We are a start-up that automates small laboratories, and our first customers are waiting for machines to try. We need a mobile manipulator that carries sample trays between benches: a six-axis arm with a fork gripper, on a cabinet that rides a self-navigating base.

1. Volume: 50 a year. Expect small changes after the first deliveries.
2. The arm handles 10 kg, tool included, at 1,300 mm reach. Every joint turns at 120°/s or faster.
3. The tool face follows ISO 9409-1-50-4-M6, so that customers can fit their own tools.
4. Trays weigh up to 2.5 kg and hang by an overhanging rim. Below it they are 180 to 220 mm wide and up to 240 mm long. The grip must hold without power, and each fork must stand a 100 N sideways knock at its tip.
5. Benches are 700 to 900 mm high.
6. It drives at 1.5 m/s and takes 5 % ramps.
7. Everything below the arm stays within 1,100 x 700 mm, and nothing may touch the floor outside that. Goods lifts limit the whole machine to 170 kg.
8. People walk beside it. It must notice them from every side, and no wheel may leave the floor while the arm works.
9. A stop button on the body, another on the operator's panel, or a loss of supply brings it to rest within 1.5 s. The tool face may then sink 50 mm at most.
10. It works four hours between charges, and charges through one socket.
11. Indoors, 10 to 35 °C, wiped with a damp cloth.
12. A fitter can exchange one arm joint on site with hand tools.
13. Parts and labour: 45,000 euros a machine. All tooling together: 40,000 euros.

The maker is a small machine-building shop with two fitters. It can't pay for hardened dies, and hand fitting should stay rare.

---

**What the floor lets the arm do**

Two needs pull against each other: 10 kg at 1,300 mm wants a wide, heavy foot, and the brief allows 700 mm and 170 kg. At the shoulder the load alone makes 10 × 9.81 × 1.3 = 128 Nm. With the arm's own links I estimate 250 Nm.

I put four casters near the corners, 420 mm apart across, and two driven wheels between them, each pressed down with 260 N. At 140 kg the casters carry 140 × 9.81 − 2 × 260 = 853 N, so the far pair lifts at 853 × 0.21 = 179 Nm with the casters in line; I count on 169. Stretched sideways with 10 kg, the arm gives about 250 Nm. Outriggers at the edge of the permitted 700 mm would hold that, but they need powered feet and a wait at every bench, so I leave them out for their cost. Ballast to hold 250 Nm would add some 40 kg and bring the machine to 180 kg. So the controller's safety board limits the sideways moment to 150 Nm, which is 10 kg out to 0.8 m. That gives up full reach to the side, and I report it.

Rigidly mounted drive wheels would hang in the air at the foot of a ramp: 0.05 × 624 / 4 = 7.8 mm over the casters' wheelbase. Each gearmotor therefore sits on a sprung arm that lets its wheel drop 17 mm and rise 20 mm. With 10 kg aboard, the ramp asks for 150 × 9.81 × 0.05 = 74 N, or 2.3 Nm a wheel; the gearmotors are rated 8 Nm. At 229 rpm a 125 mm wheel runs 1.5 m/s.

**A load path that avoids the plastic**

The base is a 4 mm chassis plate with a bent battery tub below it, laser-cut from S235 and welded. Its ABS top cover is vacuum formed and must carry nothing. Four 25 mm posts stand on the plate, aluminium hard points pass through the cover and bear on them, and four M10 x 220 bolts pull the cabinet down from below.

In the cabinet a frame of 30 x 30 x 2 tube carries the arm, so that the 1.5 mm skin needn't. Welding pulls such a frame out of place, so its nuts are solid sleeves, drilled and tapped through a jig for each face after welding. The 12 mm deck adds play with 10 mm holes for its M8 screws. A 102 mm riser brings the shoulder axis to 535 + 102 + 38 + 89 = 764 mm, within the range of the benches.

Bumpers get the only injection mould: four identical ones a machine make 200 a year.

**Six joints, three sizes**

One joint size throughout would save spares. But a large gear, motor and output bearing weigh 2.45 kg against 0.38 kg for the small set. Three large wrist joints would add 6.2 × 9.81 × 1.1 = 67 Nm at the shoulder, making 317 Nm, over the 281 Nm average rating of its gear. So I use large joints at base and shoulder, a medium one at the elbow and small ones at the wrist.

Each has a frameless motor and a 101:1 strain wave gear. At 80 % efficiency the rated motor torques of 3.2, 1.5 and 0.54 Nm give 259, 121 and 44 Nm. I estimate the need at 250, 115 and 21 Nm. Peak outputs are 330, 150 and 56 Nm, and the gears take 433, 204 and 70. The large output bearing's static moment is 19.3 kN × 54 mm = 1,040 Nm. The 108 x 3 mm upper tube sees 250 Nm / 25,300 mm³ = 10 MPa. The margins at the motors are thin and rest on estimates, so they stay open: the links must be weighed and the sums redone before release, and motors that fall short must grow.

At 120°/s the large rotor turns at 212 rad/s and generates 212 × 0.17 × 2 / √3 = 42 V between its leads, so a 24 V battery can't drive it directly. I add a 48 V converter.

The housings are A356. Pressure die casting would give thinner walls, but dies for three housings and the elbow counterpart would use up the tooling money, and any change would cost a new die. Sand casting needs only patterns; it asks for 4 to 5 mm walls, tapered branches and milling at three ends. The lids are printed in PA12 for the same reason. A housed gear with its own bearing would not enter these castings, so I buy gear component sets and build a crossed-roller bearing round the cup. Hubs are turned from C45, because the gear's screws find only 8.8 mm of thread there in the large joint.

**Stopping without a drop**

A friction brake on each rotor needs a strong magnet and more length. I use a star wheel instead: a spring lifts a pin between its arms when current fails. The star slips between two linings at 3.3, 1.5 or 0.55 Nm, so a catch at speed spares the gear. The price is play. A quarter turn of the large rotor is 0.9° at the shoulder, 20 mm at full reach; elbow and wrist add about 20 mm more.

A stop first brakes arm and wheels under power, the arm within 1 s. The pins then rise, and the controller lowers each joint onto its pin under power: 1.2° at most in the 0.2 s left, or 6°/s. The motor contactor drops 1.2 s after the stop began. If the supply fails, a 1 kJ buffer feeds the same stop, which I estimate at 0.5 kJ.

**Forks that close on a tray**

Air would need a compressor aboard. One 24 V gearmotor turns a shaft with a right-hand and a left-hand worm, and each worm turns a bronze wheel on a crank. The worms lock themselves, so the grip stays without power. Parallel links 57 mm long swing 46°; the gap between the 16 mm forks, measured at their tips, goes from 248 to 163 mm. The forks stand 272 mm free. The tray's weight hangs on them, so the 50 to 70 N of squeeze only steadies it.

A 100 N knock bends a fork with 100 × 272 / 402 = 68 MPa, and 6061-T6 yields at 276. It also puts up to 5.7 Nm on a worm wheel. I estimate 421 MPa of contact stress there against the 425 that phosphor bronze endures, which would be no margin. A broken tooth could drop the tray, so the wheels are cut from the nickel tin bronze CuSn12Ni2, for which handbooks give 520 MPa; larger ones would break through the case.

**Leads, supplies and building order**

A 24 V, 40 Ah battery feeds the base and a 30 Ah one the arm; one socket and a two-channel charger serve both. Power and bus leads run through the joints' hollow shafts from board to board, with keyed plugs on each board. The gripper's cable runs outside, tied to the tubes, so the controller must keep the joints within its slack. Two plugs behind the cabinet door join base and cabinet. A lead that chafes on a sheet's edge can burn, so grommets line the six holes where the scanner and light leads pass the base's inner walls. On the gripper's board 120 ohms across the pair end the bus.

The base is built first, then the cabinet is bolted on, then the deck with its riser. Each joint grows from its output flange: bearing, gear, housing, motor, brake, board. Plate and lid go on last, once the leads are plugged in. Seam screws have hexagon heads, so that a thin spanner can take a joint off whole.

The panel's display is clamped between two printed shells whose stack scatters by ±0.23 mm. On bare posts most would need a shim fitted by hand, so 3 mm foam pads on the posts, squeezed to 2 mm, take that up.

**Against the brief**

- Payload and reach: with 10 kg at 1,300 mm, shoulder and elbow have 3 to 5 % over the estimated holding torque, which a load centred far beyond the tool face would use up; to be tested. Missed sideways on this base, where 10 kg stops at 0.8 m at most. Is that enough at your benches, or is full reach worth outriggers?
- Joint speed: laid out for 120 and 180°/s, but not shown under load. At 120°/s the large motors have 6 of the 48 V left for the drop in their windings, which has to be worked out; if that is too little, they need another winding. Tool face: met, with four M6 on a 50 mm circle, a 63 mm spigot and a 31.5 mm recess.
- Trays: widths and length met; carrying 2.5 kg to be tested. Grip without power: the worms' lead angle is 4.8°, which locks at a friction of 0.08 or more; to be tested. Knock: met for the fork, to be tested for the rest of the finger, above all the worm wheels.
- Benches: the shoulder stands at 764 mm, among their heights; reaching in over them within the safety board's limits is to be tested.
- Driving: 1.5 m/s and the ramp are met.
- Outline: met, 980 x 621 mm with the casters swung outward. Mass: estimated at 140 kg, to be weighed.
- People: two 270° scanners at opposite corners look all round at 200 mm height; to be tested. Wheels on the floor: missed, as the 150 Nm limit is only sideways. With the arm stretched diagonally, or with casters that trail inward, a far caster may still lift: with 10 kg, 150 Nm sideways and 200 lengthways take 150 / 0.84 + 200 / 1.248 = 339 N off its 951 / 4 = 238 N. The safety board must limit both together, for the worst caster position; the limits have to be worked out and tested, and cost reach.
- Stop buttons: met, one on the console and one on the panel. Stop time: to be tested. Sinking: about 40 mm of play, of the 50 allowed. If the stars had to catch a falling arm, their slip would add up to 0.9 × 250 / (3.3 × 101 − 250) = 2.7° at the shoulder, or 61 mm, so the controller first lowers each joint onto its pin under power; to be tested.
- Four hours: to be tested, with 960 and 720 Wh aboard. One socket: met.
- Surroundings: bands and gaskets close the arm, but the cabinet and the panel have open vents; wiping to be tested. I estimate 106 °C at the gripper's motor driver in 45 °C air, of its 125; the heat in the closed joints and the cabinet at 35 °C outside is still to be worked out.
- Joint exchange: to be tested.
- Cost and tooling: not costed, so neither limit is shown to be kept; parts, labour, patterns and mould must be priced before release. Sand castings, printed lids, sheet work and a single injection mould serve them.

A weak spot remains: the large bearing plate's two pilots have less play than turning and milling scatter. Before release, they and their seats need closer tolerances, or the pilots more play as far as the shaft's centring allows.

The caster limits aren't worked out yet, so the model that follows doesn't have them. I won't release it without them.

design.py (build123d, millimetres) builds the pieces and their assembly, and ends with product, the parts list, where each made piece names the folder of its shop programs. Its other words: bodies: what moves as one, the first standing still; joins: how the copies of a body hold; joints: a tree, each at 0 in the pose drawn; stops: copies that meet at the end of a range; loops: pins that close a linkage; couples: gears, screws, belts and cables; followers: pushed along until they touch; rolls: how it runs on the floor; springs: their two ends; cables: drawn only; order: each copy with the way it comes from, and how far; show: about six seconds of the product at work; along: threaded on before the wire is fixed; yearly: how many are made in a year; spec: the ratings, loads, sizes and flows of such a product; drives: what moves each axis; tools: tool points with their payload; tolerances: datums, sizes and fits that matter, by piece. Part 1 of 5:

FILE: design.py
"""Mobile manipulator: a six-axis arm with a fork gripper, on a cabinet that rides a self-navigating base."""

import math
from collections import defaultdict
from dataclasses import dataclass
from functools import cache

from build123d import *


# ---------------------------------------------------------------- fits and standard parts
LEAD_IN = 0.5
EDGE_BREAK = 0.3  # on cut edges that a hand meets
SLIP = 0.04  # off the spigot
PILOT = 0.02  # off the spigots that centre a strain wave gear: H6/g5
PRESS = 0.03  # on the shaft
DOWEL_PLAY = 0.03  # in the hole that slips over a dowel
REGISTER_POSITION, DOWEL_POSITION = 0.03, 0.02  # the zones in an output hub and its flange
CLOCK_PLAY = 0.2  # round a dowel that only clocks pieces which a pilot centres
HUB_PLAY = 0.03  # in the encoders' hubs
BEARING_PRESS = 0.006  # k5, ground
BOND = 0.1
STRETCH, BAND_STRETCH = 0.98, 0.987  # a rubber ring's bore over its seat
PITCH = {2: 0.4, 2.5: 0.45, 3: 0.5, 4: 0.7, 5: 0.8, 6: 1, 8: 1.25, 10: 1.5}
CLEAR = {2: 2.4, 2.5: 2.9, 3: 3.4, 4: 4.5, 5: 5.5, 6: 6.6, 8: 9, 10: 11}
CAP_HEAD = {2: (3.8, 1.5), 2.5: (4.5, 2), 3: (5.5, 2.5), 4: (7, 3), 5: (8.5, 4), 6: (10, 5), 8: (13, 6), 10: (16, 8)}  # ISO 4762: across, key
FLAT_KEY = {3: 2, 4: 2.5, 5: 3, 6: 4, 8: 5}  # ISO 7380 and ISO 10642
HEX_FLATS = {3: 5.5, 4: 7, 5: 8}  # ISO 272
SUNK_HEAD = 2.24  # ISO 10642: head over thread
CLINCH = {3: (4.2, 6.3, 1.5), 4: (5.4, 7.9, 2)}  # self-clinching nuts: hole, body, height
BOARD_T = 1.6


# ---------------------------------------------------------------- arm
@dataclass(frozen=True)
class Size:
    """One size of joint module. z runs from the output face toward the lid; the branch points along +x."""

    name: str
    d: float
    wall: float
    height: float  # output face to the branch's axis
    branch: float  # own axis to the branch's face
    seam: float  # the housing begins here
    rim: float  # the slanted rim crosses the axis here
    top: float
    lid_crown: float
    lid_screws: tuple
    seam_screws: tuple  # thread, length, count, circle
    output_screws: tuple  # hub to flange
    boss_screws: tuple  # flexspline to hub
    race_screws: tuple  # carrier to clamp ring
    gear_screws: tuple  # web and circular spline to carrier
    motor_screws: tuple
    flange_t: float
    pilot_d: float
    pilot_h: float
    collar_t: float  # the tapped ring inside the branch
    end_ring_t: float
    cuff_screw_len: int
    gear: int  # catalogue size of the cup-type strain wave component set; the next six sizes and both its rings of screws are the catalogue's
    gear_d: float
    gear_len: float
    spline_h: float
    spline_pilot: tuple  # across, long
    flex_d: float
    boss: tuple  # the flexspline's: across, thick, bore
    cup_room: float  # the output hub's bore round the flexspline
    hub_t: float
    race_bore: float  # the slim crossed-roller bearing, which lies round the cup
    race_z: float
    carrier_d: float
    web_t: float
    web_bore: float
    motor_d: float  # the flanges of bearing plate and bell
    plate_t: float
    bell_t: float
    bell_d: float
    stator_d: float
    stator_bore: float
    stator_len: float
    torque: float  # the motor's rated N m
    bearing: str
    journal: float
    bearing_d: float
    bearing_w: float
    inner_ring_d: float
    tube_d: float
    tube_bore: float
    star_r: float
    star_arms: int
    lining_d: float  # the friction washers on both faces of the star
    spring_d: float  # the disc spring that presses them
    tail_d: float  # the fine thread under the brake nut
    shaft_seal: tuple  # outside, width
    tube_seal_d: float
    disc_d: float
    post_r: float
    board_r: float
    play: float  # off the pilots
    amps: int  # peak in a phase
    blade: float  # DIN 46244 tabs in the motor's plug
    plug_amps: int  # of the supply plugs
    lead_d: float

    race_d = property(lambda s: s.race_bore + 2 * RACE_W)
    race_top = property(lambda s: s.race_z + RACE_W)
    clamp_z = property(lambda s: s.seam - 1)
    ledge_z = property(lambda s: s.clamp_z + s.race_screws[1])
    hub_floor = property(lambda s: s.hub_t + BOSS_RECESS)
    flange_boss = property(lambda s: 2 * s.output_screws[0])
    flange_bore = property(lambda s: s.output_screws[3] - s.flange_boss - 2)
    web_z = property(lambda s: s.hub_t + s.gear_len)
    spline_z = property(lambda s: s.web_z - s.spline_h)
    carrier_t = property(lambda s: 2 * s.gear_screws[0] + 1)
    plate_z = property(lambda s: s.web_z + s.web_t)
    bell_z = property(lambda s: s.plate_z + s.plate_t)
    stator_z = property(lambda s: s.bell_z + SPIGOT + 1)
    front_z = property(lambda s: s.plate_z - SPIGOT + LIP)
    rear_z = property(lambda s: s.stator_z + s.stator_len + LIP)
    bell_top = property(lambda s: s.rear_z + ROOF_T)
    wave_z = property(lambda s: s.spline_z - 2)
    board_z = property(lambda s: s.bell_top + LONG_POST)
    nose_d = property(lambda s: s.journal - 2)
    seat_d = property(lambda s: s.journal + 3)
    disc_bore = property(lambda s: s.tail_d - 2)
    seal_z = property(lambda s: s.front_z - WAVE_SPRING_H - s.shaft_seal[1])
    lead_r = property(lambda s: (s.stator_d + s.stator_bore) / 4)


LARGE = Size("Large", d=150, wall=5, height=89.3, branch=86.7, seam=10, rim=145, top=176, lid_crown=7, lid_screws=(30, 90, 150, 210, 270, 330),
             seam_screws=(5, 12, 12, 132), output_screws=(6, 16, 10, 76), boss_screws=(8, 12, 8, 40), race_screws=(4, 16, 12, 125), gear_screws=(5, 25, 16, 100), motor_screws=(4, 16, 8, 103),
             flange_t=4, pilot_d=118, pilot_h=5, collar_t=15, end_ring_t=14, cuff_screw_len=12,
             gear=32, gear_d=110, gear_len=42, spline_h=14, spline_pilot=(90, 3), flex_d=82, boss=(52, 3.2, 26),
             cup_room=90, hub_t=10, race_bore=100, race_z=13, carrier_d=134, web_t=8, web_bore=84, motor_d=112, plate_t=4, bell_t=5,
             bell_d=93, stator_d=85, stator_bore=52, stator_len=48, torque=3.2, bearing="6805", journal=25, bearing_d=37, bearing_w=7, inner_ring_d=28.8,
             tube_d=16, tube_bore=13, star_r=31, star_arms=4, lining_d=38, spring_d=34, tail_d=22, shaft_seal=(32, 4), tube_seal_d=22,
             disc_d=52, post_r=35, board_r=52, play=0.12, amps=24, blade=6.3, plug_amps=26, lead_d=2.5)
MEDIUM = Size("Medium", d=114, wall=4.5, height=68.4, branch=67, seam=9, rim=111, top=137, lid_crown=7, lid_screws=(60, 180, 300),
              seam_screws=(4, 10, 10, 99), output_screws=(5, 12, 8, 52), boss_screws=(6, 10, 8, 30), race_screws=(3, 16, 12, 93), gear_screws=(4, 20, 16, 75), motor_screws=(3, 12, 8, 81),
              flange_t=4, pilot_d=88, pilot_h=4, collar_t=13, end_ring_t=12, cuff_screw_len=12,
              gear=25, gear_d=85, gear_len=34, spline_h=10, spline_pilot=(67, 3), flex_d=63, boss=(40, 3, 20),
              cup_room=66, hub_t=8, race_bore=70, race_z=11, carrier_d=100, web_t=7, web_bore=62, motor_d=90, plate_t=3, bell_t=4,
              bell_d=74, stator_d=69, stator_bore=42, stator_len=33, torque=1.5, bearing="6804", journal=20, bearing_d=32, bearing_w=7, inner_ring_d=23.8,
              tube_d=12, tube_bore=10, star_r=24, star_arms=3, lining_d=31, spring_d=28, tail_d=18, shaft_seal=(26, 4), tube_seal_d=16,
              disc_d=38, post_r=28, board_r=42, play=0.08, amps=16, blade=6.3, plug_amps=26, lead_d=2.2)
SMALL = Size("Small", d=90, wall=4, height=61.7, branch=54, seam=7, rim=95.5, top=116, lid_crown=5, lid_screws=(60, 180, 300),
             seam_screws=(3, 8, 8, 77), output_screws=(4, 10, 6, 37), boss_screws=(5, 8, 6, 19), race_screws=(2.5, 16, 8, 72), gear_screws=(3, 16, 16, 54), motor_screws=(2.5, 12, 4, 65),
             flange_t=3, pilot_d=68, pilot_h=3, collar_t=10, end_ring_t=10, cuff_screw_len=8,
             gear=17, gear_d=60, gear_len=26.5, spline_h=6.5, spline_pilot=(48, 2.5), flex_d=43, boss=(27.2, 3, 10),
             cup_room=45, hub_t=6.5, race_bore=50, race_z=8.5, carrier_d=78, web_t=6, web_bore=44, motor_d=70, plate_t=3, bell_t=3,
             bell_d=56, stator_d=50, stator_bore=30, stator_len=22, torque=0.54, bearing="6803", journal=17, bearing_d=26, bearing_w=5, inner_ring_d=19.9,
             tube_d=10, tube_bore=8, star_r=18, star_arms=3, lining_d=24, spring_d=22, tail_d=15, shaft_seal=(23, 3), tube_seal_d=14,
             disc_d=27, post_r=22, board_r=33, play=0.06, amps=6, blade=4.8, plug_amps=14, lead_d=1.7)
SIZES = (LARGE, MEDIUM, SMALL)
GEAR_RATIO, GEAR_EFFICIENCY = 101, 0.8
UPPER_ARM, FOREARM, ELBOW_OFFSET = 612, 572.3, 127.8
COUNTERPART_H, COUNTERPART_WEB = ELBOW_OFFSET - MEDIUM.height, (-2, MEDIUM.collar_t)
RIM_SLANT, BRANCH_TAPER, CROTCH_R, CORE_R = 16, 6, 4, 2
LID_WALL, LID_DRAFT, LID_ROUND, LID_INSET, LID_BOSS, LID_SEAT, GASKET_T = 2.2, 1, 3, 5.5, 8.4, 5, 1
RIB_ANGLES, RIB_T, RIB_H, LID_BOSS_H, LID_SPOT, LID_THREAD = (105, 135, 225, 255), 4, 2, 17, 3, 9
BAND_SINK, BAND_PROUD, SLIDE_RING_T, GASKET_SQUEEZE = 3, 0.6, 1.5, 0.2
SPIGOT, LIP, SHAFT_FLAT, ROOF_T, LEAD_SLOT = 3, 1.5, 0.8, 8.5, (15, 6.6)
RACE_W, INNER_SHOULDER, OUTER_SHOULDER, CLAMP_GAP, HUB_LIP = 8, 3.5, 5, 0.2, 2  # shoulders on the diameter
BOSS_RECESS, GEAR_RECESS, HEAD_ROOM = 1, 3, (0.5, 0.2)  # round and over a sunk cap screw's head
WAVE_SPRING_H, TUBE_SEAL_H, LIP_PRESS = 1, 3, 0.3
CLUTCH_Z, DRIVE_WASHER_T, LINING_T, STAR_T, DISC_SPRING_H, TAIL_PITCH = 0.5, 1.5, 0.5, 2, 1, 1  # above the motor bell
STAR_Z = CLUTCH_Z + DRIVE_WASHER_T + LINING_T
CLUTCH_TOP = STAR_Z + STAR_T + LINING_T + DRIVE_WASHER_T
DISC_HUB_Z, DISC_Z, MAGNET_Z, MAGNET_H, MAGNET_LIP = 11, 12.5, 14, 2.5, 0.5
READER, SENSOR = (4, 6, 3.5), (5, 5, 1)  # 1 above the disc and 0.5 above the magnet ring
LONG_POST, SHORT_POST, POST_ANGLES, COVER_PLATE_T = 18, 12, (60, 180, 300), 1
BRAKE_ANGLE, LEAD_ANGLE, READER_ANGLE, SENSOR_ANGLE = 120, 240, 10, 90
SUPPLY_PLUG, SUPPLY_ANGLE = {26: (28, 13.5, 8, 5.7), 14: (17.5, 9.5, 6, 3.5)}, 17  # by amps: length as mated, width, height, pitch
BLADE_SLEEVE, FLAG_H, FLAG_REACH, PHASE_PITCH = 3.6, 12, 6, 7.5
SIGNAL_PLUG, BUS_POLES, BRAKE_POLES = (1.5, 3.5, 5.6), 3, 2  # JST ZH: pitch, width, height
SIGNAL_ANGLES, PLUG_INSET = (42, -42, 82), 5  # bus to the tube, bus to the branch, brake
SOLENOID, SOLENOID_EARS, SOLENOID_EAR_T, PLUNGER_D = (13, 16, 20), (-1, 11), 1.5, 6
STAR_ARM_W, PIN_D, PIN_STEM, PIN_CLEAR, PIN_PLAY, STEM_PLAY = (6, 3), 10, 4, 0.5, 0.08, 0.15
PIN_WELL, PIN_FOOT, SPRING_BORE, SPRING_TOP = 7.5, -6.5, 5, 0
BRIDGE_Z, BRIDGE_TOP, BRIDGE_X = STAR_Z + STAR_T + PIN_CLEAR, 8, (-3.5, 5)
BRIDGE_DOWEL, BRIDGE_DOWEL_AT, BRAKE_SPRING = (2, 6), (2.7, 10.5), (4.5, 0.4)  # the spring: outside, wire
PIN_STROKE = STAR_T + 2 * PIN_CLEAR
UPPER_TUBE_D, FORE_TUBE_D, TUBE_WALL, CUFF_SPIGOT = 108, 84, 3, 12
SHOULDER_FLARE, UPPER_FLARE, ELBOW_FLARE, WRIST_FLARE = 24, 10, 18, 10
FOOT_H, FOOT_D, FOOT_T, FOOT_CIRCLE = 38, 190, 8, 170
TOOL_H, TOOL_NOSE, TOOL_D, TOOL_CIRCLE, TOOL_RECESS = 30.5, 6.5, 63, 50, 31.5  # ISO 9409-1-50-4-M6
ARM_PLUG_Z, TOOL_SOCKET_Z, TOOL_GROOVE = 24, 12, (-11.5, 0.5)  # the groove: height, radius
UPPER_TIES, FORE_TIES = ((50, -135), (415, -135)), ((42, 45), (400, 0))  # along the tube, and the angle at which the cable lies
TIE_W, TIE_T, TIE_HEAD, UPPER_TIE_HEAD, FORE_TIE_HEAD = 4.8, 1.2, 6, 45, -90  # the heads' angles from the cable
GRIPPER_CABLE, ARM_CABLE = 5, 8

BASE_TURN, ARM_RISE, FOREARM_RISE, WRIST_DROP = -4, 9.5, 10.5, 3

# ---------------------------------------------------------------- gripper: x across the fingers, heights from the tool face
COUPLING_D, COUPLING_H, GLAND_Z = 75, 14, 7
CASE_W, CASE_TOP, CASE_T, CASE_POCKET, EAR_R = 75, 97, 14, 11.5, 13.5
BELLY_T, BELLY_TOP, BELLY_FLAT, CASE_SCREW = 31, 54, 36, (8, 26)
CRANK_AT, KNEE_AT, OUTER_AT, INNER_AT = (30.6, 69), (62.1, 65), (68.2, 112), (12.7, 75.5)
TIP_AT = (INNER_AT[0] + OUTER_AT[0] - CRANK_AT[0], INNER_AT[1] + OUTER_AT[1] - CRANK_AT[1])
LINK_T, LINK_W, LINK_GAP, PIVOT_D, PIVOT_PLAY, GRIP_SWING = 6, 12, 0.3, 5, 0.03, 46
LINK_Y = CASE_T + LINK_GAP
BACK_SCREWS, BACK_LEN = (6, 26), 32
WORM_MODULE, WHEEL_TEETH, WORM_D, WORM_LEN, WHEEL_W = 1, 20, 12, 10, 8
CRANK_SEAT_W, SQUARE_ROUND = 11, 0.6
WHEEL_ROOM, WORM_ROOM = CRANK_SEAT_W / 2 + 0.2, 8
WHEEL_OUTSIDE, WHEEL_GAPS = 22.6, range(-2, 5)  # the gaps that the worm runs through in a stroke
WORM_CENTRES = (WORM_D + WORM_MODULE * WHEEL_TEETH) / 2
WORM_Z = CRANK_AT[1] - WORM_CENTRES
SPUR_MODULE, SPUR_TEETH, SPUR_W, BACKLASH = 0.8, 25, 5, 0.08
MOTOR_Z = WORM_Z - SPUR_MODULE * SPUR_TEETH
CARRIER_X, CARRIER_SCREW, WORM_ROOT_X, BEARING_PROUD = (-19, 13), (6, 63), 20, 1
WORM_BEARING, THRUST_BEARING, THRUST_SHIM = (13, 5), (12, 4.5), 0.5  # 686 and F6-12M: outside, width
THRUST_FLOOR = WORM_BEARING[1] - BEARING_PROUD + THRUST_SHIM + THRUST_BEARING[1]
CARRIER_LOW, CARRIER_TOP = WORM_Z - 8.5, 67
GRIP_MOTOR_D, GRIP_MOTOR_LEN, GRIP_MOTOR_X, GRIP_MOTOR_CIRCLE, MOTOR_SHAFT_D, MOTOR_FLAT = 22, 42, 9, 17, 4, 1.5
CRANK_JOURNAL, CRANK_SEAT, WHEEL_SQUARE, CRANK_SQUARE, WORM_SHAFT_D = 8, 11, 8.5, 5.5, 6
BUSH_WALL, BUSH_LEN, WORM_HUB_D, WORM_PIN_D, WORM_PIN_X = 1, 8, 8.5, 2, 22.8
CASE_DOWEL, CASE_DOWEL_AT = (3, 8), (17, 87)
SPUR_BORE, WORM_SHAFT_END = WORM_SHAFT_D - PRESS, CRANK_AT[0] + WORM_LEN / 2
GRIP_BOARD, GRIP_BOARD_Z, GRIP_BOARD_Y, GRIP_BOARD_HOLES = (44, 28), 34, 19, 36
LAMP_Z, CASE_TIE_Z = 24, 88
BRACKET_X, BRACKET_Z, BRACKET_T, BRACKET_BAR, WINDOW_X = (42.5, 152), (128, 167), 24, 8, (55, 124)
TANG, TANG_SCREWS = (7, 33), (14.5, 24.5)
FORK_D, FORK_X, FORK_FREE, FORK_SEAT, FORK_TOE = 16, 139, 272, 24, 1.5

# ---------------------------------------------------------------- base
BASE_W, BASE_L, BASE_CORNER = 580, 890, 60
COVER_Z, COVER_TOP, COVER_T, COVER_ROUND, COVER_DRAFT = 228, 345, 3, 12, 3
CORNER = (BASE_W / 2 - BASE_CORNER, BASE_L / 2 - BASE_CORNER)
SKIRT_X, SKIRT_Y, SKIRT_Z, SKIRT_TOP, SKIRT_T, SKIRT_SHELF, WING_Z = 285, 440, 62, 186, 4, 61, 157
SIDE_SKIRT, END_SKIRT = (363, 183, 80), (208, 102, 62)  # half the wings, half the apron, radius of the arches
SHELF_END, DIFFUSER_T = 40, 3
SPACER_INSET, SIDE_SPACERS, END_SPACERS = 46, (-270, 0, 270), (-120, 120)
BUMPER_D, BUMPER_BORE, BUMPER_Z, BUMPER_FLOOR, BUMPER_SCREWS = 112, 105, 148, 3.5, 38
CHASSIS, CHASSIS_Z, CHASSIS_T, LOBE_R = (500, 810), 156, 4, 50
CHASSIS_TOP = CHASSIS_Z + CHASSIS_T
TUB_W, TUB_L, TUB_Z, TUB_T = 196, 860, 50, 3
WAIST_X, WAIST_Y, WAIST_T, SCANNER_BACK = 222, 377, 2, 54
WAIST_CUT = WAIST_X + WAIST_Y - sum(CORNER) + SCANNER_BACK * math.sqrt(2)
SCANNER_Z, SCANNER_H, SCANNER_W, SCANNER_HEAD, SCANNER_SCREWS, SCANNER_LEAD_Z = 164, 152, 102, 94, (22, 290), 255
LIGHT_Z, LIGHT_H, LIGHT_T, SIDE_LIGHT, END_LIGHT, LIGHT_LEAD = 186.5, 38, 5, 620, 310, 100
HARD_POINT, HARD_POINT_H, COVER_HOLE, COVER_GAP = (165, 255), 5, 25, 2
POST_D, POST_BORE, POST_SPIGOT = 25, 13, (20, CHASSIS_T + 0.5)
WHEEL_D, WHEEL_T, WHEEL_Y, TRACK, HUB_D, AXLE_D, HUB_LEN = 125, 32, -37, 445, 104, 15, 26
CASTER_AT, CASTER_TRAIL, CASTER_TURN, TREAD_GROOVE = (210, 312), 38, 45, 1
CASTER_STUD, WELD_NUT = (10, 15), (17, 8, 12.5)  # DIN 929 M10: flats, height, pilot
SWING_AT, SWING_X, SWING_T, SWING_PIN, SWING_BAR, BUSH_D, HANGER_X = (180, 76), 178, 20, 20, 28, 24, 160
SPRING_Y, SPRING_Z, WHEEL_SPRING_D, WHEEL_SPRING_WIRE = 70, 84, 22, 3.5
SPRING_HOLE, SPRING_CAP, SPRING_CAP_SCREWS = 24, (48, 6), 35
HORN, TAIL = (-45, 135.5), (214, 153.5)  # the corners that stop the wheel 20 up and 17 down
GEARHEAD_W, GEARHEAD_SCREWS, MOTOR_OFFSET, WHEEL_MOTOR_LEN = 70, 40, 32, 150
BATTERY, BATTERY_FRONT, STRAP_W, STRAP_T, STRAP_LEG = (188, 480, 102), -220, 40, 2, 26
BATTERY_Z = TUB_Z + TUB_T
DOCK, DOCK_NOSE, DOCK_X, DOCK_SCREWS = (60, 30, 60), (40, 14, 24), -50, 40
DOCK_AT = (DOCK_X, BATTERY_FRONT + BATTERY[1] + DOCK[1] / 2)
CAMERA_Y, CAMERA_Z, SONAR_AT = 414, 86, (70, 130)
MOTOR_LEAD_AT, SENSOR_LEAD_Y, GROMMET_D = (143, 200), 350, 22
SCANNER_LEAD_HOLE, LIGHT_LEAD_HOLE = 20, 10
TRUNK_AT, FEED_AT, TOP_PLUG_THREAD, TOP_PLUG_HOLE, TOP_PLUG = (-182, -190), (-126, -190), 32, 42, (-16, 66)  # the two plugs to the cabinet, and their ends
PLUG_SHELF_Z, PLUG_SHELF_T, PLUG_SHELF_W, PLUG_SHELF_X = 335, 3, 50, -92

# ---------------------------------------------------------------- cabinet
CABINET_W, CABINET_Z, CABINET_BACK, CABINET_FRONT, CABINET_CORNER, SHEET_T = 556, 346, 422, -448, 40, 1.5
DECK_Z, DECK_T, DECK_FRONT, CONSOLE_SLOPE = 523, 12, -380, 30
DECK_TOP = DECK_Z + DECK_T
CONSOLE_KNEE = DECK_Z - (DECK_FRONT - CABINET_FRONT) / math.tan(math.radians(CONSOLE_SLOPE))
CONSOLE_TOP = DECK_FRONT + DECK_T * math.tan(math.radians(CONSOLE_SLOPE))
CONSOLE = Pos(0, DECK_FRONT, DECK_Z) * Rot(90 - CONSOLE_SLOPE, 0, 0)  # y runs up the slope
STOP_AT, START_AT, SWITCH_AT, CONTROL_HOLE = (196, -40), (247, -40), (196, -94), 22.3  # IEC 60947-5-1 holes
NOTCH_X, NOTCH_SPAN, SIDE_NOTCH_Z = -220, (-70, -24), (476, 500)
FLOOR_Z, FLOOR_T = COVER_TOP + HARD_POINT_H, 2
FLOOR_TOP = FLOOR_Z + FLOOR_T
RAIL, RAIL_WALL, RAIL_X, RAIL_SPAN = 30, 2, 230, (-345, 325)
SIDE_SCREWS_Y, CROSS_RAILS_Y, CROSS_SCREWS_X, FRAME_NUT_D = (-325, 305), (-200, 160), 75, 20
DECK_SCREW_HOLE, DECK_SCREW_SEAT, SPARE_HOLE = 10, (16.5, 4.5), 10
DOOR_Y, DOOR_Z, DOOR_GAP, DOOR_FLANGE, HINGE_INSET, HINGE_PIN, LUG_T = (-370, 340), (381, 503), 1.5, 18, 8, 6, 4
LINTEL_Y, LINTEL_H = (-340, 312), 14
GLANDS_X, GLANDS_Z, GLAND_PLATE_T = (-221, -245), 476, 2
LOCK_AT, DOOR_STOP = (-338, 440), (45, 18)
ARM_Y, RISER_H, RISER_BORE, BONDING_AT = -20, 102, 146, (190, 45)  # the bonding screw: angle, height
DECK_HOLE, DECK_GLAND, DECK_LEADS = (-200, -5), 20, {ARM_CABLE: (-2, 3), GRIPPER_CABLE: (2, -4)}
CRADLE_T, CRADLE_END, CRADLE_FRONT, CRADLE_TOP, CRADLE_CORNER = 2, -398, -532, 402, 45
BIB_W, BIB_Z, BIB_BLEND, CRADLE_SCREWS = 370, 246, 25, ((-410, 374), (-434, 374))
NAMEPLATE, NAMEPLATE_Z, NAMEPLATE_SCREWS = (204, 104), 348, (190, 88)
PENDANT_Y, PENDANT_H, PENDANT_T, PENDANT_SPLIT, PENDANT_WALL, PENDANT_BEVEL = -44, 250, 50, 36, 3, 20
PENDANT_EDGE = ((-165, -125, 10), (146, -125, 14), (167, 25, 200), (165, 125, 18), (-165, 125, 10))
PENDANT_SCREWS = ((-150, 113), (150, 113), (-150, -117), (130, -117))
GLASS, SCREEN, GLASS_AT, PENDANT_STOP, PENDANT_BUTTON, PENDANT_LEADS = (288, 206), (258, 192), (-12, -5), (148, 20), (146, 80), (-122, -102)
PENDANT_SLOT, PENDANT_SLOTS_Y, PENDANT_SLOT_Z = (9, 5), (85, 15, -35), 28
PENDANT_CABLE, CORD_GRIP_HOLE, DISPLAY_T, DISPLAY_GAP = 10, 12.7, 16, 2
PENDANT_LEAD_Z, CORD_CLAMP, CORD_CLAMP_Y, CORD_SQUEEZE = (PENDANT_BEVEL + PENDANT_SPLIT) / 2, (52, 10, 3), -114, 1
SHELF_TOP = (CONSOLE * Pos(0, PENDANT_Y - PENDANT_H / 2, PENDANT_BEVEL)).position.Z
TRAY_STOP, TRAY_STOP_AT, TRAY_RAIL, TRAY_RAIL_AT, TRAY_POSTS = (65, 30, 36), (122, 185), (120, 20, 8), (95, 405), 96

BASE_UNITS = {"Computer": ((70, 170, 140), (170, -110, 0)), "Router": ((40, 100, 80), (125, 90, 0)), "Wheel driver": ((60, 140, 110), (-120, 90, 0)),
              "Safety controller": ((70, 120, 110), (-170, -75, 0)), "Inertial unit": ((40, 40, 20), (0, 300, 90)), "Power switchboard": ((60, 130, 80), (0, -290, 90))}
CAMERA = (30, 100, 48)
CABINET_UNITS = {"Arm controller": ((168, 296, 110), (100, -22, 0)), "Arm battery": ((150, 260, 110), (-110, -5, 0)), "Converter": ((100, 200, 60), (0, 345, 90)),
                 "Charger": ((60, 130, 50), (-130, 208, 90)), "Buffer": ((60, 150, 70), (100, 208, 90))}
DIN_RAIL, DIN_AT = (35, 7.5, 250), (-15, -325)  # EN 60715
DIN_UNITS = {"Base breaker": (36, 75, -90), "Breaker": (36, 75, -50), "Contactor": (45, 85, -5), "Safety relay": (45, 100, 45), "Tool terminal": (21, 50, 90)}  # width, height, place on the rail
FAN, FAN_SCREWS, FAN_AT, VENT_Y, CHARGE_AT, EAR = 92, 82.5, (325, 435), -310, (208, 430), 7


# ================================================================ features
UP = (Align.CENTER, Align.CENTER, Align.MIN)
DOWN = (Align.CENTER, Align.CENTER, Align.MAX)
CUT = Mode.SUBTRACT
EDGE = -LEAD_IN  # as a corner of an outline: a lead-in chamfer
FINE = -0.3
BOTH = (1, -1)


def tan(degrees):
    return math.tan(math.radians(degrees))


def polar(r, degrees):
    return r * math.cos(math.radians(degrees)), r * math.sin(math.radians(degrees))


def corners(x, y):
    return [(x, y), (-x, y), (-x, -y), (x, -y)]


def ring_of(screws, z=0):
    """The places of a ring of screws, half a step off the x axis."""
    count, circle = screws[2:]
    return [Rot(0, 0, (k + 0.5) * 360 / count) * Pos(circle / 2, 0, z) for k in range(count)]


def dowels_of(screws, z=0, count=1):
    """The places of dowels on a ring of screws, between two screws."""
    return [Rot(0, 0, k * 360 / count) * Pos(screws[3] / 2, 0, z) for k in range(count)]


def radial(count, d, z):
    """Places round a cylinder, with z pointing outward."""
    return [Rot(0, 0, k * 360 / count) * Pos(d / 2, 0, z) * Rot(0, 90, 0) for k in range(count)]


def outline(points):
    """A face from its corners. A third number rounds the corner, or chamfers it if it is negative."""
    runs = []
    for before, here, after in zip([points[-1], *points[:-1]], points, [*points[1:], points[0]]):
        p, size = Vector(*here[:2]), here[2] if len(here) > 2 else 0
        a, b = (Vector(*before[:2]) - p).normalized(), (Vector(*after[:2]) - p).normalized()
        half = math.radians(a.get_angle(b)) / 2
        back = size / math.tan(half) if size > 0 else -size
        middle = [p + (a + b).normalized() * (size / math.sin(half) - size)] if size > 0 else []
        runs.append([p + a * back, *middle, p + b * back] if size else [p])
    edges = []
    for run, following in zip(runs, [*runs[1:], runs[0]]):
        if len(run) > 1:
            edges.append(Edge.make_three_point_arc(*run) if len(run) == 3 else Edge.make_line(*run))
        if (following[0] - run[-1]).length > 1e-6:
            edges.append(Edge.make_line(run[-1], following[0]))
    face = Face(Wire(edges))
    return face if face.normal_at().Z > 0 else -face


def half_section(*points):
    """The sketch of a turned piece from (diameter, z) corners."""
    return Plane.XZ * outline([(p[0] / 2, *p[1:]) for p in points])


def shifted(points, by, closed=True):
    """The corners of a line moved to its left; the radii follow."""
    moved = []
    for k, here in enumerate(points):
        p = Vector(*here[:2])
        a, b = (p - Vector(*points[k - 1][:2])).normalized(), (Vector(*points[(k + 1) % len(points)][:2]) - p).normalized()
        if not closed:
            a, b = b if k == 0 else a, a if k == len(points) - 1 else b
        q = p + Vector(-a.Y - b.Y, a.X + b.X) * (by / (1 + a.dot(b)))
        moved.append((q.X, q.Y, max(here[2] - by * math.copysign(1, a.cross(b).Z), 1)) if len(here) > 2 else (q.X, q.Y))
    return moved


def folded(points, t):
    """The section of a bent sheet that lies left of a line of corners."""
    return outline([*points, *shifted(points, t, closed=False)[::-1]])


def rod(d, z0, z1, mode=Mode.ADD):
    add(Solid.make_cylinder(d / 2, z1 - z0, Plane.XY.offset(z0)), mode=mode)


def block(x, y, z, mode=Mode.ADD):
    add(Solid.make_box(x[1] - x[0], y[1] - y[0], z[1] - z[0], Plane((x[0], y[0], z[0]))), mode=mode)


def span(width, middle=0):
    return middle - width / 2, middle + width / 2


def drill(places, d, depth):
    with Locations(*places):
        Cylinder(d / 2, depth, align=DOWN, mode=CUT)


def blind(places, d, depth):
    """A hole that ends in the drill's point."""
    with Locations(*places):
        add(Solid.revolve(half_section((0, 0), (d, 0), (d, -depth), (0, -depth - d / 2 / tan(70))), 360, Axis.Z), mode=CUT)


def tap(places, d, depth):
    """A blind thread; its core is drilled three pitches deeper."""
    blind(places, d - PITCH[d], depth + 3 * PITCH[d])
    drill(places, d, depth)


def ream(places, d, depth):
    """A blind dowel hole."""
    blind(places, d - 0.2, depth + 1)
    drill(places, d, depth)


def countersink(places, d, depth):
    head = SUNK_HEAD * d
    with Locations(*places):
        add(Solid.revolve(half_section((0, 0), (head, 0), (CLEAR[d], (CLEAR[d] - head) / 2), (CLEAR[d], -depth), (0, -depth)), 360, Axis.Z), mode=CUT)


def head_seat(d):
    """The counterbore of a cap screw: across, deep."""
    return CAP_HEAD[d][0] + HEAD_ROOM[0], d + HEAD_ROOM[1]


def counterbore(places, d, depth):
    drill(places, CLEAR[d], depth)
    drill(places, *head_seat(d))


def deburred(blank, t):
    """A sheet piece too large to tumble: its cut edges are broken on both faces at the bench. Its round holes are filled or covered, and stay as cut."""
    across = lambda edge: abs(edge.length - t) < 0.001
    with BuildPart() as part:
        add(blank)
        cuts = [face for face in part.faces() if any(map(across, face.edges()))]
        chamfer([edge for face in cuts for edge in face.edges() if not (across(edge) or edge.is_closed)], EDGE_BREAK)
    return part.part


def at_height(points, z):
    return [Pos(x, y, z) for x, y in points]


def flipped(places):
    return [place * Rot(180, 0, 0) for place in places]


def hexagon(flats, z=0):
    return Pos(0, 0, z) * outline([polar(flats / math.sqrt(3), 60 * k) for k in range(6)])


def rounded(w, h, r, x=0, y=0):
    return outline([(x + u, y + v, r) for u, v in corners(w / 2, h / 2)])


def teeth(module, count, backlash):
    """An involute gear's outline, 20 degrees, with a tooth on +x."""
    pitch = module * count / 2
    base, root, tip = pitch * math.cos(math.radians(20)), pitch - 1.25 * module, pitch + module
    involute = lambda r: math.sqrt(max((r / base) ** 2 - 1, 0)) - math.acos(min(base / r, 1))
    half = lambda r: math.degrees((math.pi * module / 2 - backlash) / (2 * pitch) + involute(pitch) - involute(r))
    edges = []
    for k in range(count):
        flank = lambda r, side, step=0: polar(r, (k + step) * 360 / count + side * half(r))
        edges += [Edge.make_line(flank(root, -1), flank(base, -1)), Edge.make_three_point_arc(*(flank(r, -1) for r in (base, pitch, tip))),
                  Edge.make_three_point_arc(*(flank(tip, side) for side in (-1, 0, 1))), Edge.make_three_point_arc(*(flank(r, 1) for r in (tip, pitch, base))),
                  Edge.make_line(flank(base, 1), flank(root, 1)), Edge.make_three_point_arc(flank(root, 1), flank(root, 0, 0.5), flank(root, -1, 1))]
    return Face(Wire(edges))


def sleeve(bore, d, h, edge=0):
    with BuildPart() as part:
        revolve(half_section((bore, 0), (d, 0, edge), (d, h, edge), (bore, h)), Axis.Z)
    return part.part


# ================================================================ standard parts
def make_cap_screw(d, length):
    head, key = CAP_HEAD[d]
    with BuildPart() as part:
        revolve(half_section((0, -length), (d, -length, -d / 10), (d, 0), (head, 0), (head, d, -d / 10), (0, d)), Axis.Z)
        extrude(hexagon(key, d), -0.55 * d, mode=CUT)
    return part.part


def make_seam_screw(d, length):
    """Driven from above when the joint is built; a thin spanner reaches it through the seam to take the joint off whole."""
    head = 0.7 * d
    with BuildPart() as part:
        revolve(half_section((0, -length), (d, -length, -d / 10), (d, 0), (0, 0)), Axis.Z)
        extrude(Rot(0, 0, 30) * hexagon(HEX_FLATS[d]), head)
        with Locations(Pos(0, 0, head), Pos(0, 0, head) * Rot(0, 0, 90)):
            Box(d, d / 4, d / 2, align=DOWN, mode=CUT)
    return part.part


def make_sunk_screw(d, length):
    head = SUNK_HEAD * d
    with BuildPart() as part:
        revolve(half_section((0, -length), (d, -length, -d / 10), (d, (d - head) / 2), (head, 0), (0, 0)), Axis.Z)
        extrude(hexagon(FLAT_KEY[d]), -0.44 * d, mode=CUT)
    return part.part


def make_button_screw(d, length):
    with BuildPart() as part:
        revolve(half_section((0, -length), (d, -length, -d / 10), (d, 0), (1.9 * d, 0), (1.9 * d, 0.12 * d), (1.2 * d, 0.55 * d, 0.4 * d), (0, 0.55 * d)), Axis.Z)
        extrude(hexagon(FLAT_KEY[d], 0.55 * d), -0.35 * d, mode=CUT)
    return part.part


def make_tapping_screw(d, length):
    with BuildPart() as part:
        revolve(half_section((0, -length), (0.2 * d, -length), (d, 0.8 * d - length), (d, 0), (1.9 * d, 0), (1.9 * d, 0.83 * d, 0.4 * d), (0, 0.83 * d)), Axis.Z)
        for turn in (0, 90):
            with Locations(Pos(0, 0, 0.83 * d) * Rot(0, 0, turn)):
                Box(d, d / 4, d / 2, align=DOWN, mode=CUT)
    return part.part


def make_dowel(d, length):
    return sleeve(0, d, length, EDGE if d > 4 else FINE)


def make_nut():
    with BuildPart() as part:
        extrude(hexagon(7), 3.2)
        rod(4, 0, 3.2, CUT)
    return part.part


def make_clinch_nut(d):
    shank, body, high = CLINCH[d]
    with BuildPart() as part:
        revolve(half_section((d, -0.9), (shank, -0.9), (shank, 0), (body, 0), (body, high), (d, high)), Axis.Z)
    return part.part


def make_panel_nut(d):
    with BuildPart() as part:
        extrude(hexagon(d + 4), 3)
        rod(d, 0, 3, CUT)
    return part.part


def make_standoff(d, length):
    with BuildPart() as part:
        extrude(hexagon(CAP_HEAD[d][0]), length)
        rod(d, -6, 0)
        rod(d, length - 8, length, CUT)
    return part.part


# ================================================================ arm: housings and lids
def branch_face(s, height=None):
    return Pos(s.branch, 0, height or s.height) * Rot(0, 90, 0)


def rim_plane(z):
    return Plane(Pos(0, 0, z) * Rot(0, -RIM_SLANT, 0))


def lid_places(s, z):
    """The lid's screws, on the slanted plane through z."""
    return [Pos(x, y, z + x * tan(RIM_SLANT)) for x, y in (polar(s.d / 2 - LID_INSET, a) for a in s.lid_screws)]


def branch_cone(s, height, wall, length):
    root = s.d - BRANCH_TAPER - 2 * wall
    return Solid.make_cone(root / 2, (root + BRANCH_TAPER * length / s.branch) / 2, length, Plane((0, 0, height), (0, 0, -1), (1, 0, 0)))


def boss_outline(r, reach):
    """A boss that runs into the wall along +x."""
    return outline([(reach, -r), (reach, r), (-r, r, r - 0.2), (-r, -r, r - 0.2)])


@cache
def housing_skin(s, height):
    """Barrel and branch with their blend, all three ends left long."""
    with BuildPart() as skin:
        with Locations(Pos(0, 0, height) * Rot(0, 0, 180)):
            Cylinder(s.d / 2, s.d + 60)
        add(branch_cone(s, height, 0, s.branch + 12))
        fillet(skin.edges().filter_by(GeomType.BSPLINE), CROTCH_R)
    return skin.part


@cache
def housing_room(s, height, web, web_bore):
    """The hollow of a housing as cast: round a web, ribs and the lid's bosses, and open at both ends of the barrel."""
    rim, inner = s.rim + height - s.height, s.d / 2 - s.wall
    cone = branch_cone(s, height, s.wall, s.branch - s.collar_t)
    branch = Compound([*cone.split(Plane.XY.offset(web[1])).solids(), *(cone.split(Plane.XY.offset(web[0]), Keep.BOTTOM).solids() if web[0] > 0 else [])])
    with BuildPart() as room:
        low, top = span(s.d + 120, height)
        revolve(Rot(0, 0, 200) * half_section((0, low), (2 * inner, low), (2 * inner, web[0], CORE_R), (web_bore, web[0]), (web_bore, web[1]), (2 * inner, web[1], CORE_R), (2 * inner, top), (0, top)), Axis.Z)
        for pocket in branch.solids():
            add(pocket.fillet(CORE_R + 0.5, [edge for edge in pocket.edges() if edge.center().X > 1 and edge.geom_type != GeomType.LINE]))
        for angle, place in zip(s.lid_screws, lid_places(s, rim - LID_BOSS_H)):
            extrude(place * Rot(0, 0, angle) * boss_outline(LID_BOSS / 2, 3), LID_BOSS_H + 8, mode=CUT)
        for angle in RIB_ANGLES:
            with Locations(Rot(0, 0, angle)):
                block((inner - RIB_H, inner + 1), span(RIB_T), (web[1] - 1, rim + polar(inner, angle)[0] * tan(RIM_SLANT) - 4), CUT)
    return room.part


def seam_face(s, face):
    """The pilot bore and the tapped ring that take an output flange or an end ring."""
    depth = s.collar_t + 1
    with Locations(face):
        add(Solid.revolve(half_section((0, 0), (s.pilot_d + 2 * LEAD_IN, 0), (s.pilot_d, -LEAD_IN), (s.pilot_d, -depth), (0, -depth)), 360, Axis.Z), mode=CUT)
    seam_threads(s, face)


def seam_dowel(s, z=0):
    """The dowel that clocks a seam; it has the size of the seam's screws."""
    return [Rot(0, 0, 72 / s.seam_screws[2]) * place for place in dowels_of(s.seam_screws, z)]


def seam_threads(s, face):
    thread, length = s.seam_screws[:2]
    tap([face * place for place in ring_of(s.seam_screws)], thread, length - s.flange_t + 2 * PITCH[thread])
    ream([face * place for place in seam_dowel(s)], thread, length - s.flange_t)


def housing_body(s, height, bottom, web, web_bore):
    rim = s.rim + height - s.height
    with BuildPart() as part:
        add(housing_skin(s, height))
        split(bisect_by=Plane.XY.offset(bottom))
        split(bisect_by=rim_plane(rim), keep=Keep.BOTTOM)
        split(bisect_by=Plane.YZ.offset(s.branch), keep=Keep.BOTTOM)
        add(housing_room(s, height, web, web_bore), mode=CUT)
        seam_face(s, branch_face(s, height))
        drill(lid_places(s, rim + 1), 4, LID_SPOT + 1)  # spot faces for the drill
        tap(lid_places(s, rim - LID_SPOT), 3, LID_THREAD)
    return part.part


def make_housing(s):
    body = housing_body(s, s.height, s.seam, (s.web_z - GEAR_RECESS, s.plate_z), s.web_bore)
    with BuildPart() as part:
        add(body)
        rod(s.gear_d, s.seam, s.web_z, CUT)  # centres the circular spline
        counterbore(ring_of(s.gear_screws, s.plate_z), s.gear_screws[0], s.web_t)
        drill(dowels_of(s.gear_screws, s.plate_z), gear_dowel(s)[0] + CLOCK_PLAY, s.web_t)
        drill(ring_of(s.motor_screws, s.plate_z), s.motor_screws[0], s.web_t + GEAR_RECESS)
    return part.part


def make_elbow_counterpart():
    s = MEDIUM
    body = housing_body(s, COUNTERPART_H, 0, COUNTERPART_WEB, s.pilot_d)
    with BuildPart() as part:
        add(body)
        seam_threads(s, Rot(180, 0, 0))
    return part.part


def lid_dome(s, wall):
    low = s.rim - s.d / 2 * tan(RIM_SLANT) - 2
    d, shoulder = s.d + 2 - 2 * wall, s.top - s.lid_crown - 0.6 * wall
    return half_section((0, low), (d, low), (d - 2 * (s.top - low) * tan(LID_DRAFT), shoulder, LID_ROUND - wall), (0.8 * s.d, s.top - wall, 12 - wall), (0, s.top - wall))


def make_lid(s):
    seats = lid_places(s, s.rim + LID_SEAT)
    with BuildPart() as room:
        revolve(lid_dome(s, LID_WALL), Axis.Z)
        for angle, seat in zip(s.lid_screws, seats):
            extrude(seat * Rot(0, 0, angle) * boss_outline(LID_BOSS / 2 + 0.8, 8), s.d / 2, both=True, mode=CUT)
    with BuildPart() as part:
        revolve(lid_dome(s, 0), Axis.Z)
        add(room.part, mode=CUT)
        split(bisect_by=rim_plane(s.rim).offset(GASKET_T * (1 - GASKET_SQUEEZE)))
        drill(flipped(seats), 6.4, s.d / 2)
        drill(seats, CLEAR[3], 2 * LID_SEAT)
    return part.part


def make_lid_gasket(s):
    stretch = 1 / math.cos(math.radians(RIM_SLANT))
    ears = [(p.position.X * stretch, p.position.Y) for p in lid_places(s, 0)]
    with BuildPart() as part:
        with BuildSketch():
            Ellipse(s.d / 2 * stretch, s.d / 2)
            Ellipse((s.d / 2 - s.wall) * stretch, s.d / 2 - s.wall, mode=CUT)
            with Locations(*ears):
                Circle(LID_BOSS / 2)
                Circle(2, mode=CUT)
        extrude(amount=GASKET_T)
    return part.part


# ================================================================ arm: inside a joint, each piece at its height in the module
def output_flange_blank(s):
    """Its collar takes the output hub, and is faced to suit the bearing's measured width, so that hub and inner ring seat together."""
    bore, boss = s.flange_bore, 2 * s.output_screws[3] - s.flange_bore
    pilot, collar, shoulder = s.pilot_d - s.play, s.race_bore + RACE_W, s.race_bore + INNER_SHOULDER
    with BuildPart() as blank:
        revolve(half_section((bore, -s.flange_boss, EDGE), (boss, -s.flange_boss), (pilot - 2, -s.pilot_h - 1), (pilot, -s.pilot_h), (pilot, 0), (s.d - BAND_SINK, 0), (s.d - BAND_SINK, s.flange_t, FINE),
                             (collar, s.flange_t, 1), (collar, s.race_z - 1), (shoulder, s.race_z - 1), (shoulder, s.race_z), (s.race_bore, s.race_z, FINE), (s.race_bore, 0), (bore, 0)), Axis.Z)
    return blank.part


def make_output_flange(s):
    blank, thread = output_flange_blank(s), s.output_screws[0]
    with BuildPart() as part:
        add(blank)
        drill(ring_of(s.seam_screws, s.flange_t), CLEAR[s.seam_screws[0]], s.flange_t)
        drill(seam_dowel(s, s.flange_t), s.seam_screws[0] + DOWEL_PLAY, s.flange_t)
        drill(ring_of(s.output_screws), thread, s.flange_boss)
        ream(dowels_of(s.output_screws, count=2), thread, output_dowel(s)[1] / 2)
    return part.part

def output_hub_blank(s):
    """A steel cup round the flexspline, whose boss it centres; its lip holds the crossed-roller bearing's inner ring."""
    seat, lip, top = s.race_bore - PILOT, s.race_bore + INNER_SHOULDER, s.race_top + HUB_LIP
    with BuildPart() as blank:
        revolve(half_section((s.tube_d, 0, FINE), (seat, 0, EDGE), (seat, s.race_top), (lip, s.race_top), (lip, top), (s.cup_room, top, EDGE), (s.cup_room, s.hub_floor),
                             (s.boss[0], s.hub_floor), (s.boss[0], s.hub_t), (s.tube_d, s.hub_t)), Axis.Z)
    return blank.part


def make_output_hub(s):
    blank = output_hub_blank(s)
    with BuildPart() as part:
        add(blank)
        counterbore(ring_of(s.output_screws, s.hub_floor), s.output_screws[0], s.hub_floor)
        drill(dowels_of(s.output_screws, s.hub_floor, 2), s.output_screws[0] + DOWEL_PLAY, s.hub_floor)
        drill(ring_of(s.boss_screws, s.hub_t), s.boss_screws[0], s.hub_t)
    return part.part


def make_race_carrier(s):
    """It holds the crossed-roller bearing's outer ring in line with the circular spline, and takes the gear's screws."""
    low, under, shoulder, pilot = s.race_z + CLAMP_GAP, s.spline_z - s.carrier_t, s.race_d - OUTER_SHOULDER, s.spline_pilot[0]
    with BuildPart() as part:
        revolve(half_section((s.race_d, low, EDGE), (s.carrier_d, low), (s.carrier_d, s.ledge_z, EDGE), (s.race_d, s.ledge_z), (s.race_d, s.spline_z, EDGE), (pilot, s.spline_z, FINE),
                             (pilot, under), (shoulder, under), (shoulder, s.race_top), (s.race_d, s.race_top)), Axis.Z)
        drill(ring_of(s.race_screws, s.ledge_z), CLEAR[s.race_screws[0]], s.ledge_z - low)
        drill(ring_of(s.gear_screws, s.spline_z), s.gear_screws[0], s.carrier_t)
        ream(dowels_of(s.gear_screws, s.spline_z), gear_dowel(s)[0], s.gear_screws[0])
    return part.part


def make_race_clamp(s):
    """It is drawn onto the outer ring, which stands proud of the carrier."""
    t = s.race_z - s.clamp_z
    with BuildPart() as part:
        rod(s.carrier_d, 0, t)
        rod(s.race_d - OUTER_SHOULDER, 0, t, CUT)
        drill(ring_of(s.race_screws, t), s.race_screws[0], t)
    return part.part


def make_cable_tube(s):
    """Pressed into the output hub up to its collar; its far end carries the output encoder's magnet ring."""
    seat, top = s.tube_d + PRESS, s.bell_top + MAGNET_Z + MAGNET_H - MAGNET_LIP
    with BuildPart() as part:
        revolve(half_section((s.tube_bore, -LIP, EDGE), (s.tube_d + 3, -LIP), (s.tube_d + 3, 0), (seat, 0), (seat, s.hub_t - 1),
                             (s.tube_d - BOND, s.hub_t), (s.tube_d - BOND, top, FINE), (s.tube_bore, top)), Axis.Z)
    return part.part


def output_dowel(s):
    """Two of these alone bear the peak torque, at 170 MPa of shear or less."""
    return s.output_screws[0], {6: 16, 5: 12, 4: 10}[s.output_screws[0]]


def gear_dowel(s):
    """It stands in the carrier, and clocks circular spline and housing. The pilots centre them, and the sixteen screws carry the torque."""
    return {5: (4, 24), 4: (3, 18), 3: (2, 12)}[s.gear_screws[0]]


def roller_row(d):
    # The rollers are drawn as one ridge on the inner ring
    return [(d, 0), (d, RACE_W / 2 - 2), (d + 4, RACE_W / 2), (d, RACE_W / 2 + 2), (d, RACE_W)]


def make_output_inner_ring(s):
    with BuildPart() as part:
        revolve(half_section((s.race_bore, 0, FINE), *roller_row(s.race_bore + RACE_W - 1), (s.race_bore, RACE_W, FINE)), Axis.Z)
    return part.part


def make_output_outer_ring(s):
    with BuildPart() as part:
        revolve(half_section((s.race_d, 0, FINE), *roller_row(s.race_bore + RACE_W - 1 + SLIP), (s.race_d, RACE_W, FINE)), Axis.Z)
    return part.part


def make_circular_spline(s):
    bore, d, pilot, low = s.flex_d + 0.4, s.gear_d - PILOT, s.spline_pilot[0] - PILOT, s.spline_z - s.spline_pilot[1]
    with BuildPart() as part:
        revolve(half_section((bore, low), (pilot, low, FINE), (pilot, s.spline_z), (d, s.spline_z, FINE), (d, s.web_z, EDGE), (bore, s.web_z)), Axis.Z)
        drill(ring_of(s.gear_screws, s.web_z), CLEAR[s.gear_screws[0]], s.spline_h)
        drill(dowels_of(s.gear_screws, s.web_z), gear_dowel(s)[0] + CLOCK_PLAY, s.spline_h)
    return part.part


def make_flexspline(s):
    boss, bore, top = s.boss[0] - PILOT, s.boss[2], s.hub_t + s.boss[1]
    with BuildPart() as part:
        revolve(half_section((bore, s.hub_t), (boss, s.hub_t, FINE), (boss, top - 1), (s.flex_d, top - 1, 2), (s.flex_d, s.web_z - 1), (s.flex_d - 2, s.web_z - 1),
                             (s.flex_d - 2, top, 1), (bore, top)), Axis.Z)
        drill(ring_of(s.boss_screws, top), CLEAR[s.boss_screws[0]], s.boss[1])
    return part.part


def make_wave_generator(s):
    # Its Oldham hub takes up the 0.02 by which the pilots can put the shaft off centre; hub and cam are drawn as one
    low, top = s.wave_z - TUBE_SEAL_H, s.web_z - 1
    with BuildPart() as part:
        revolve(half_section((s.nose_d, s.wave_z), (s.tube_seal_d, s.wave_z), (s.tube_seal_d, low), (s.nose_d + 8, low), (s.nose_d + 8, s.wave_z),
                             (s.flex_d - 2.4, s.wave_z, EDGE), (s.flex_d - 2.4, top, EDGE), (s.flex_d - 16, top), (s.flex_d - 16, top - 3),
                             (s.nose_d + 8, top - 3), (s.nose_d + 8, top), (s.nose_d, top, EDGE)), Axis.Z)
        block((s.nose_d / 2 - SHAFT_FLAT + SLIP, s.nose_d / 2 + 1), span(s.nose_d * 0.6), (s.wave_z, top - 2))
    return part.part


def lip_seal(shaft, seat, width):
    """Its lip looks down, toward the gear's grease, and is drawn as it is before it goes on its shaft."""
    with BuildPart() as part:
        revolve(half_section((shaft + 0.8, 0), (seat + BOND, 0, FINE), (seat + BOND, width), (shaft + 0.8, width), (shaft - LIP_PRESS, 0.6)), Axis.Z)
    return part.part


def make_tube_seal(s):
    return lip_seal(s.tube_d - BOND, s.tube_seal_d, TUBE_SEAL_H)


def make_shaft_seal(s):
    return lip_seal(s.journal, *s.shaft_seal)


def make_wave_spring(s):
    # Preloads both rotor bearings with more than the wave generator's thrust; drawn as the ring that it fills
    return sleeve(s.bearing_d - 2.8, s.bearing_d - 0.2, WAVE_SPRING_H)


def rotor_shaft_blank(s, stock=0):
    bore, nose, seat, top = s.tube_d + 1, s.nose_d - SLIP, s.seat_d - BOND, s.bell_top + DISC_Z + 1
    front, rotor, star, journal = s.front_z + s.bearing_w, s.stator_z + 3, s.bell_top + CLUTCH_Z, s.journal + BEARING_PRESS + stock
    hub, disc = s.bell_top + DISC_HUB_Z, s.disc_bore - HUB_PLAY
    with BuildPart() as blank:
        revolve(half_section((bore, s.wave_z), (nose, s.wave_z, FINE), (nose, s.web_z - 1), (journal, s.web_z - 1, FINE), (journal, front), (seat, front), (seat, rotor - 2),
                             (s.seat_d + 3, rotor - 2), (s.seat_d + 3, rotor), (seat, rotor), (seat, s.rear_z, FINE), (journal, s.rear_z), (journal, star, FINE),
                             (s.tail_d, star), (s.tail_d, hub, EDGE), (disc, hub), (disc, top, FINE), (bore, top)), Axis.Z)
    return blank.part


def make_rotor_shaft(s):
    blank = rotor_shaft_blank(s)
    with BuildPart() as part:
        add(blank)
        block((s.nose_d / 2 - SHAFT_FLAT, s.nose_d), span(s.nose_d), (s.wave_z, s.web_z - 2), CUT)  # drives the wave generator
        block((s.tail_d / 2 - SHAFT_FLAT, s.tail_d), span(s.journal), (s.bell_top + CLUTCH_Z, s.bell_top + DISC_HUB_Z), CUT)  # drives the brake's washers
    return part.part


def make_rotor(s):
    low, top = s.stator_z + 3, s.stator_z + s.stator_len - 3
    with BuildPart() as part:
        revolve(half_section((s.seat_d, low, EDGE), (s.stator_bore - 1, low), (s.stator_bore - 1, top), (s.seat_d, top)), Axis.Z)
    return part.part


def make_stator(s):
    low, top = s.stator_z, s.stator_z + s.stator_len
    with BuildPart() as part:
        revolve(half_section((s.stator_bore, low, -2), (s.stator_d - BOND, low, -2), (s.stator_d - BOND, top, FINE), (s.stator_bore, top, -2)), Axis.Z)
    return part.part


def ball_row(d, w):
    # The balls are drawn as one ridge on the inner ring, which runs in the outer ring's groove
    return [(d, 0), (d, w / 2 - 1.2), (d + 2.4, w / 2), (d, w / 2 + 1.2), (d, w)]


def make_bearing_inner(s):
    with BuildPart() as part:
        revolve(half_section((s.journal, 0, FINE), *ball_row(s.inner_ring_d, s.bearing_w), (s.journal, s.bearing_w, FINE)), Axis.Z)
    return part.part


def make_bearing_outer(s):
    with BuildPart() as part:
        revolve(half_section((s.bearing_d, 0, FINE), *ball_row(s.inner_ring_d + BOND, s.bearing_w), (s.bearing_d, s.bearing_w, FINE)), Axis.Z)
    return part.part


def make_bearing_plate(s):
    low, top, seal, floor, pilot = s.plate_z - SPIGOT, s.bell_z + SPIGOT, s.shaft_seal[0], s.front_z - WAVE_SPRING_H, s.web_bore - PILOT
    with BuildPart() as part:
        revolve(half_section((seal - 3, s.seal_z - 1), (s.bearing_d + 4, s.seal_z - 1), (s.bearing_d + 4, low), (pilot, low, EDGE), (pilot, s.plate_z), (s.motor_d, s.plate_z), (s.motor_d, s.bell_z),
                             (s.stator_d - SLIP, s.bell_z), (s.stator_d - SLIP, top, EDGE), (s.bearing_d, top, EDGE), (s.bearing_d, floor), (seal, floor, FINE), (seal, s.seal_z), (seal - 3, s.seal_z)), Axis.Z)
        drill(ring_of(s.motor_screws, s.bell_z), CLEAR[s.motor_screws[0]], s.plate_t)
    return part.part


def post_places(s, z):
    return at_height([polar(s.post_r, a) for a in POST_ANGLES], z)


def brake_place(s):
    """The brake pin's axis on top of the bell; x points away from the star."""
    return Rot(0, 0, BRAKE_ANGLE) * Pos(s.star_r + PIN_CLEAR + PIN_STEM / 2, 0, s.bell_top)


def lead_slot(s):
    """The motor's leads pass it with their contacts on, which then snap into the plug."""
    return Rot(0, 0, LEAD_ANGLE) * Pos(s.lead_r, 0) * SlotOverall(*LEAD_SLOT, rotation=90, mode=Mode.PRIVATE)


def solenoid_places(z):
    return [Pos(SOLENOID_EARS[0], side * SOLENOID_EARS[1], z) for side in BOTH]


def bridge_dowels(z=0):
    return [Pos(BRIDGE_DOWEL_AT[0], side * BRIDGE_DOWEL_AT[1], z) for side in BOTH]


def make_motor_bell(s):
    shoulder, lip, slot = s.stator_z + s.stator_len, s.rear_z + s.bearing_w, lead_slot(s)
    with BuildPart() as part:
        revolve(half_section((s.stator_d, s.bell_z, EDGE), (s.motor_d, s.bell_z), (s.motor_d, s.bell_z + s.bell_t), (s.bell_d, s.bell_z + s.bell_t), (s.bell_d, s.bell_top, EDGE),
                             (s.bearing_d - 3, s.bell_top), (s.bearing_d - 3, lip), (s.bearing_d, lip), (s.bearing_d, s.rear_z, EDGE), (s.stator_d - 2, s.rear_z),
                             (s.stator_d - 2, shoulder), (s.stator_d, shoulder)), Axis.Z)
        drill(ring_of(s.motor_screws, s.bell_z + s.bell_t), CLEAR[s.motor_screws[0]], s.bell_t)
        drill(post_places(s, s.bell_top) + [brake_place(s) * place for place in solenoid_places(0)], 3, ROOF_T)
        drill([brake_place(s)], PIN_D - 0.2, PIN_WELL)
        drill([brake_place(s)], PIN_D, PIN_WELL - 0.6)  # reamed: guides the brake pin
        drill([brake_place(s)], 2.5, ROOF_T)  # vent
        ream([brake_place(s) * place for place in bridge_dowels()], BRIDGE_DOWEL[0], BRIDGE_DOWEL[1] / 2)
        extrude(Pos(0, 0, s.rear_z) * slot, ROOF_T, mode=CUT)
    return part.part
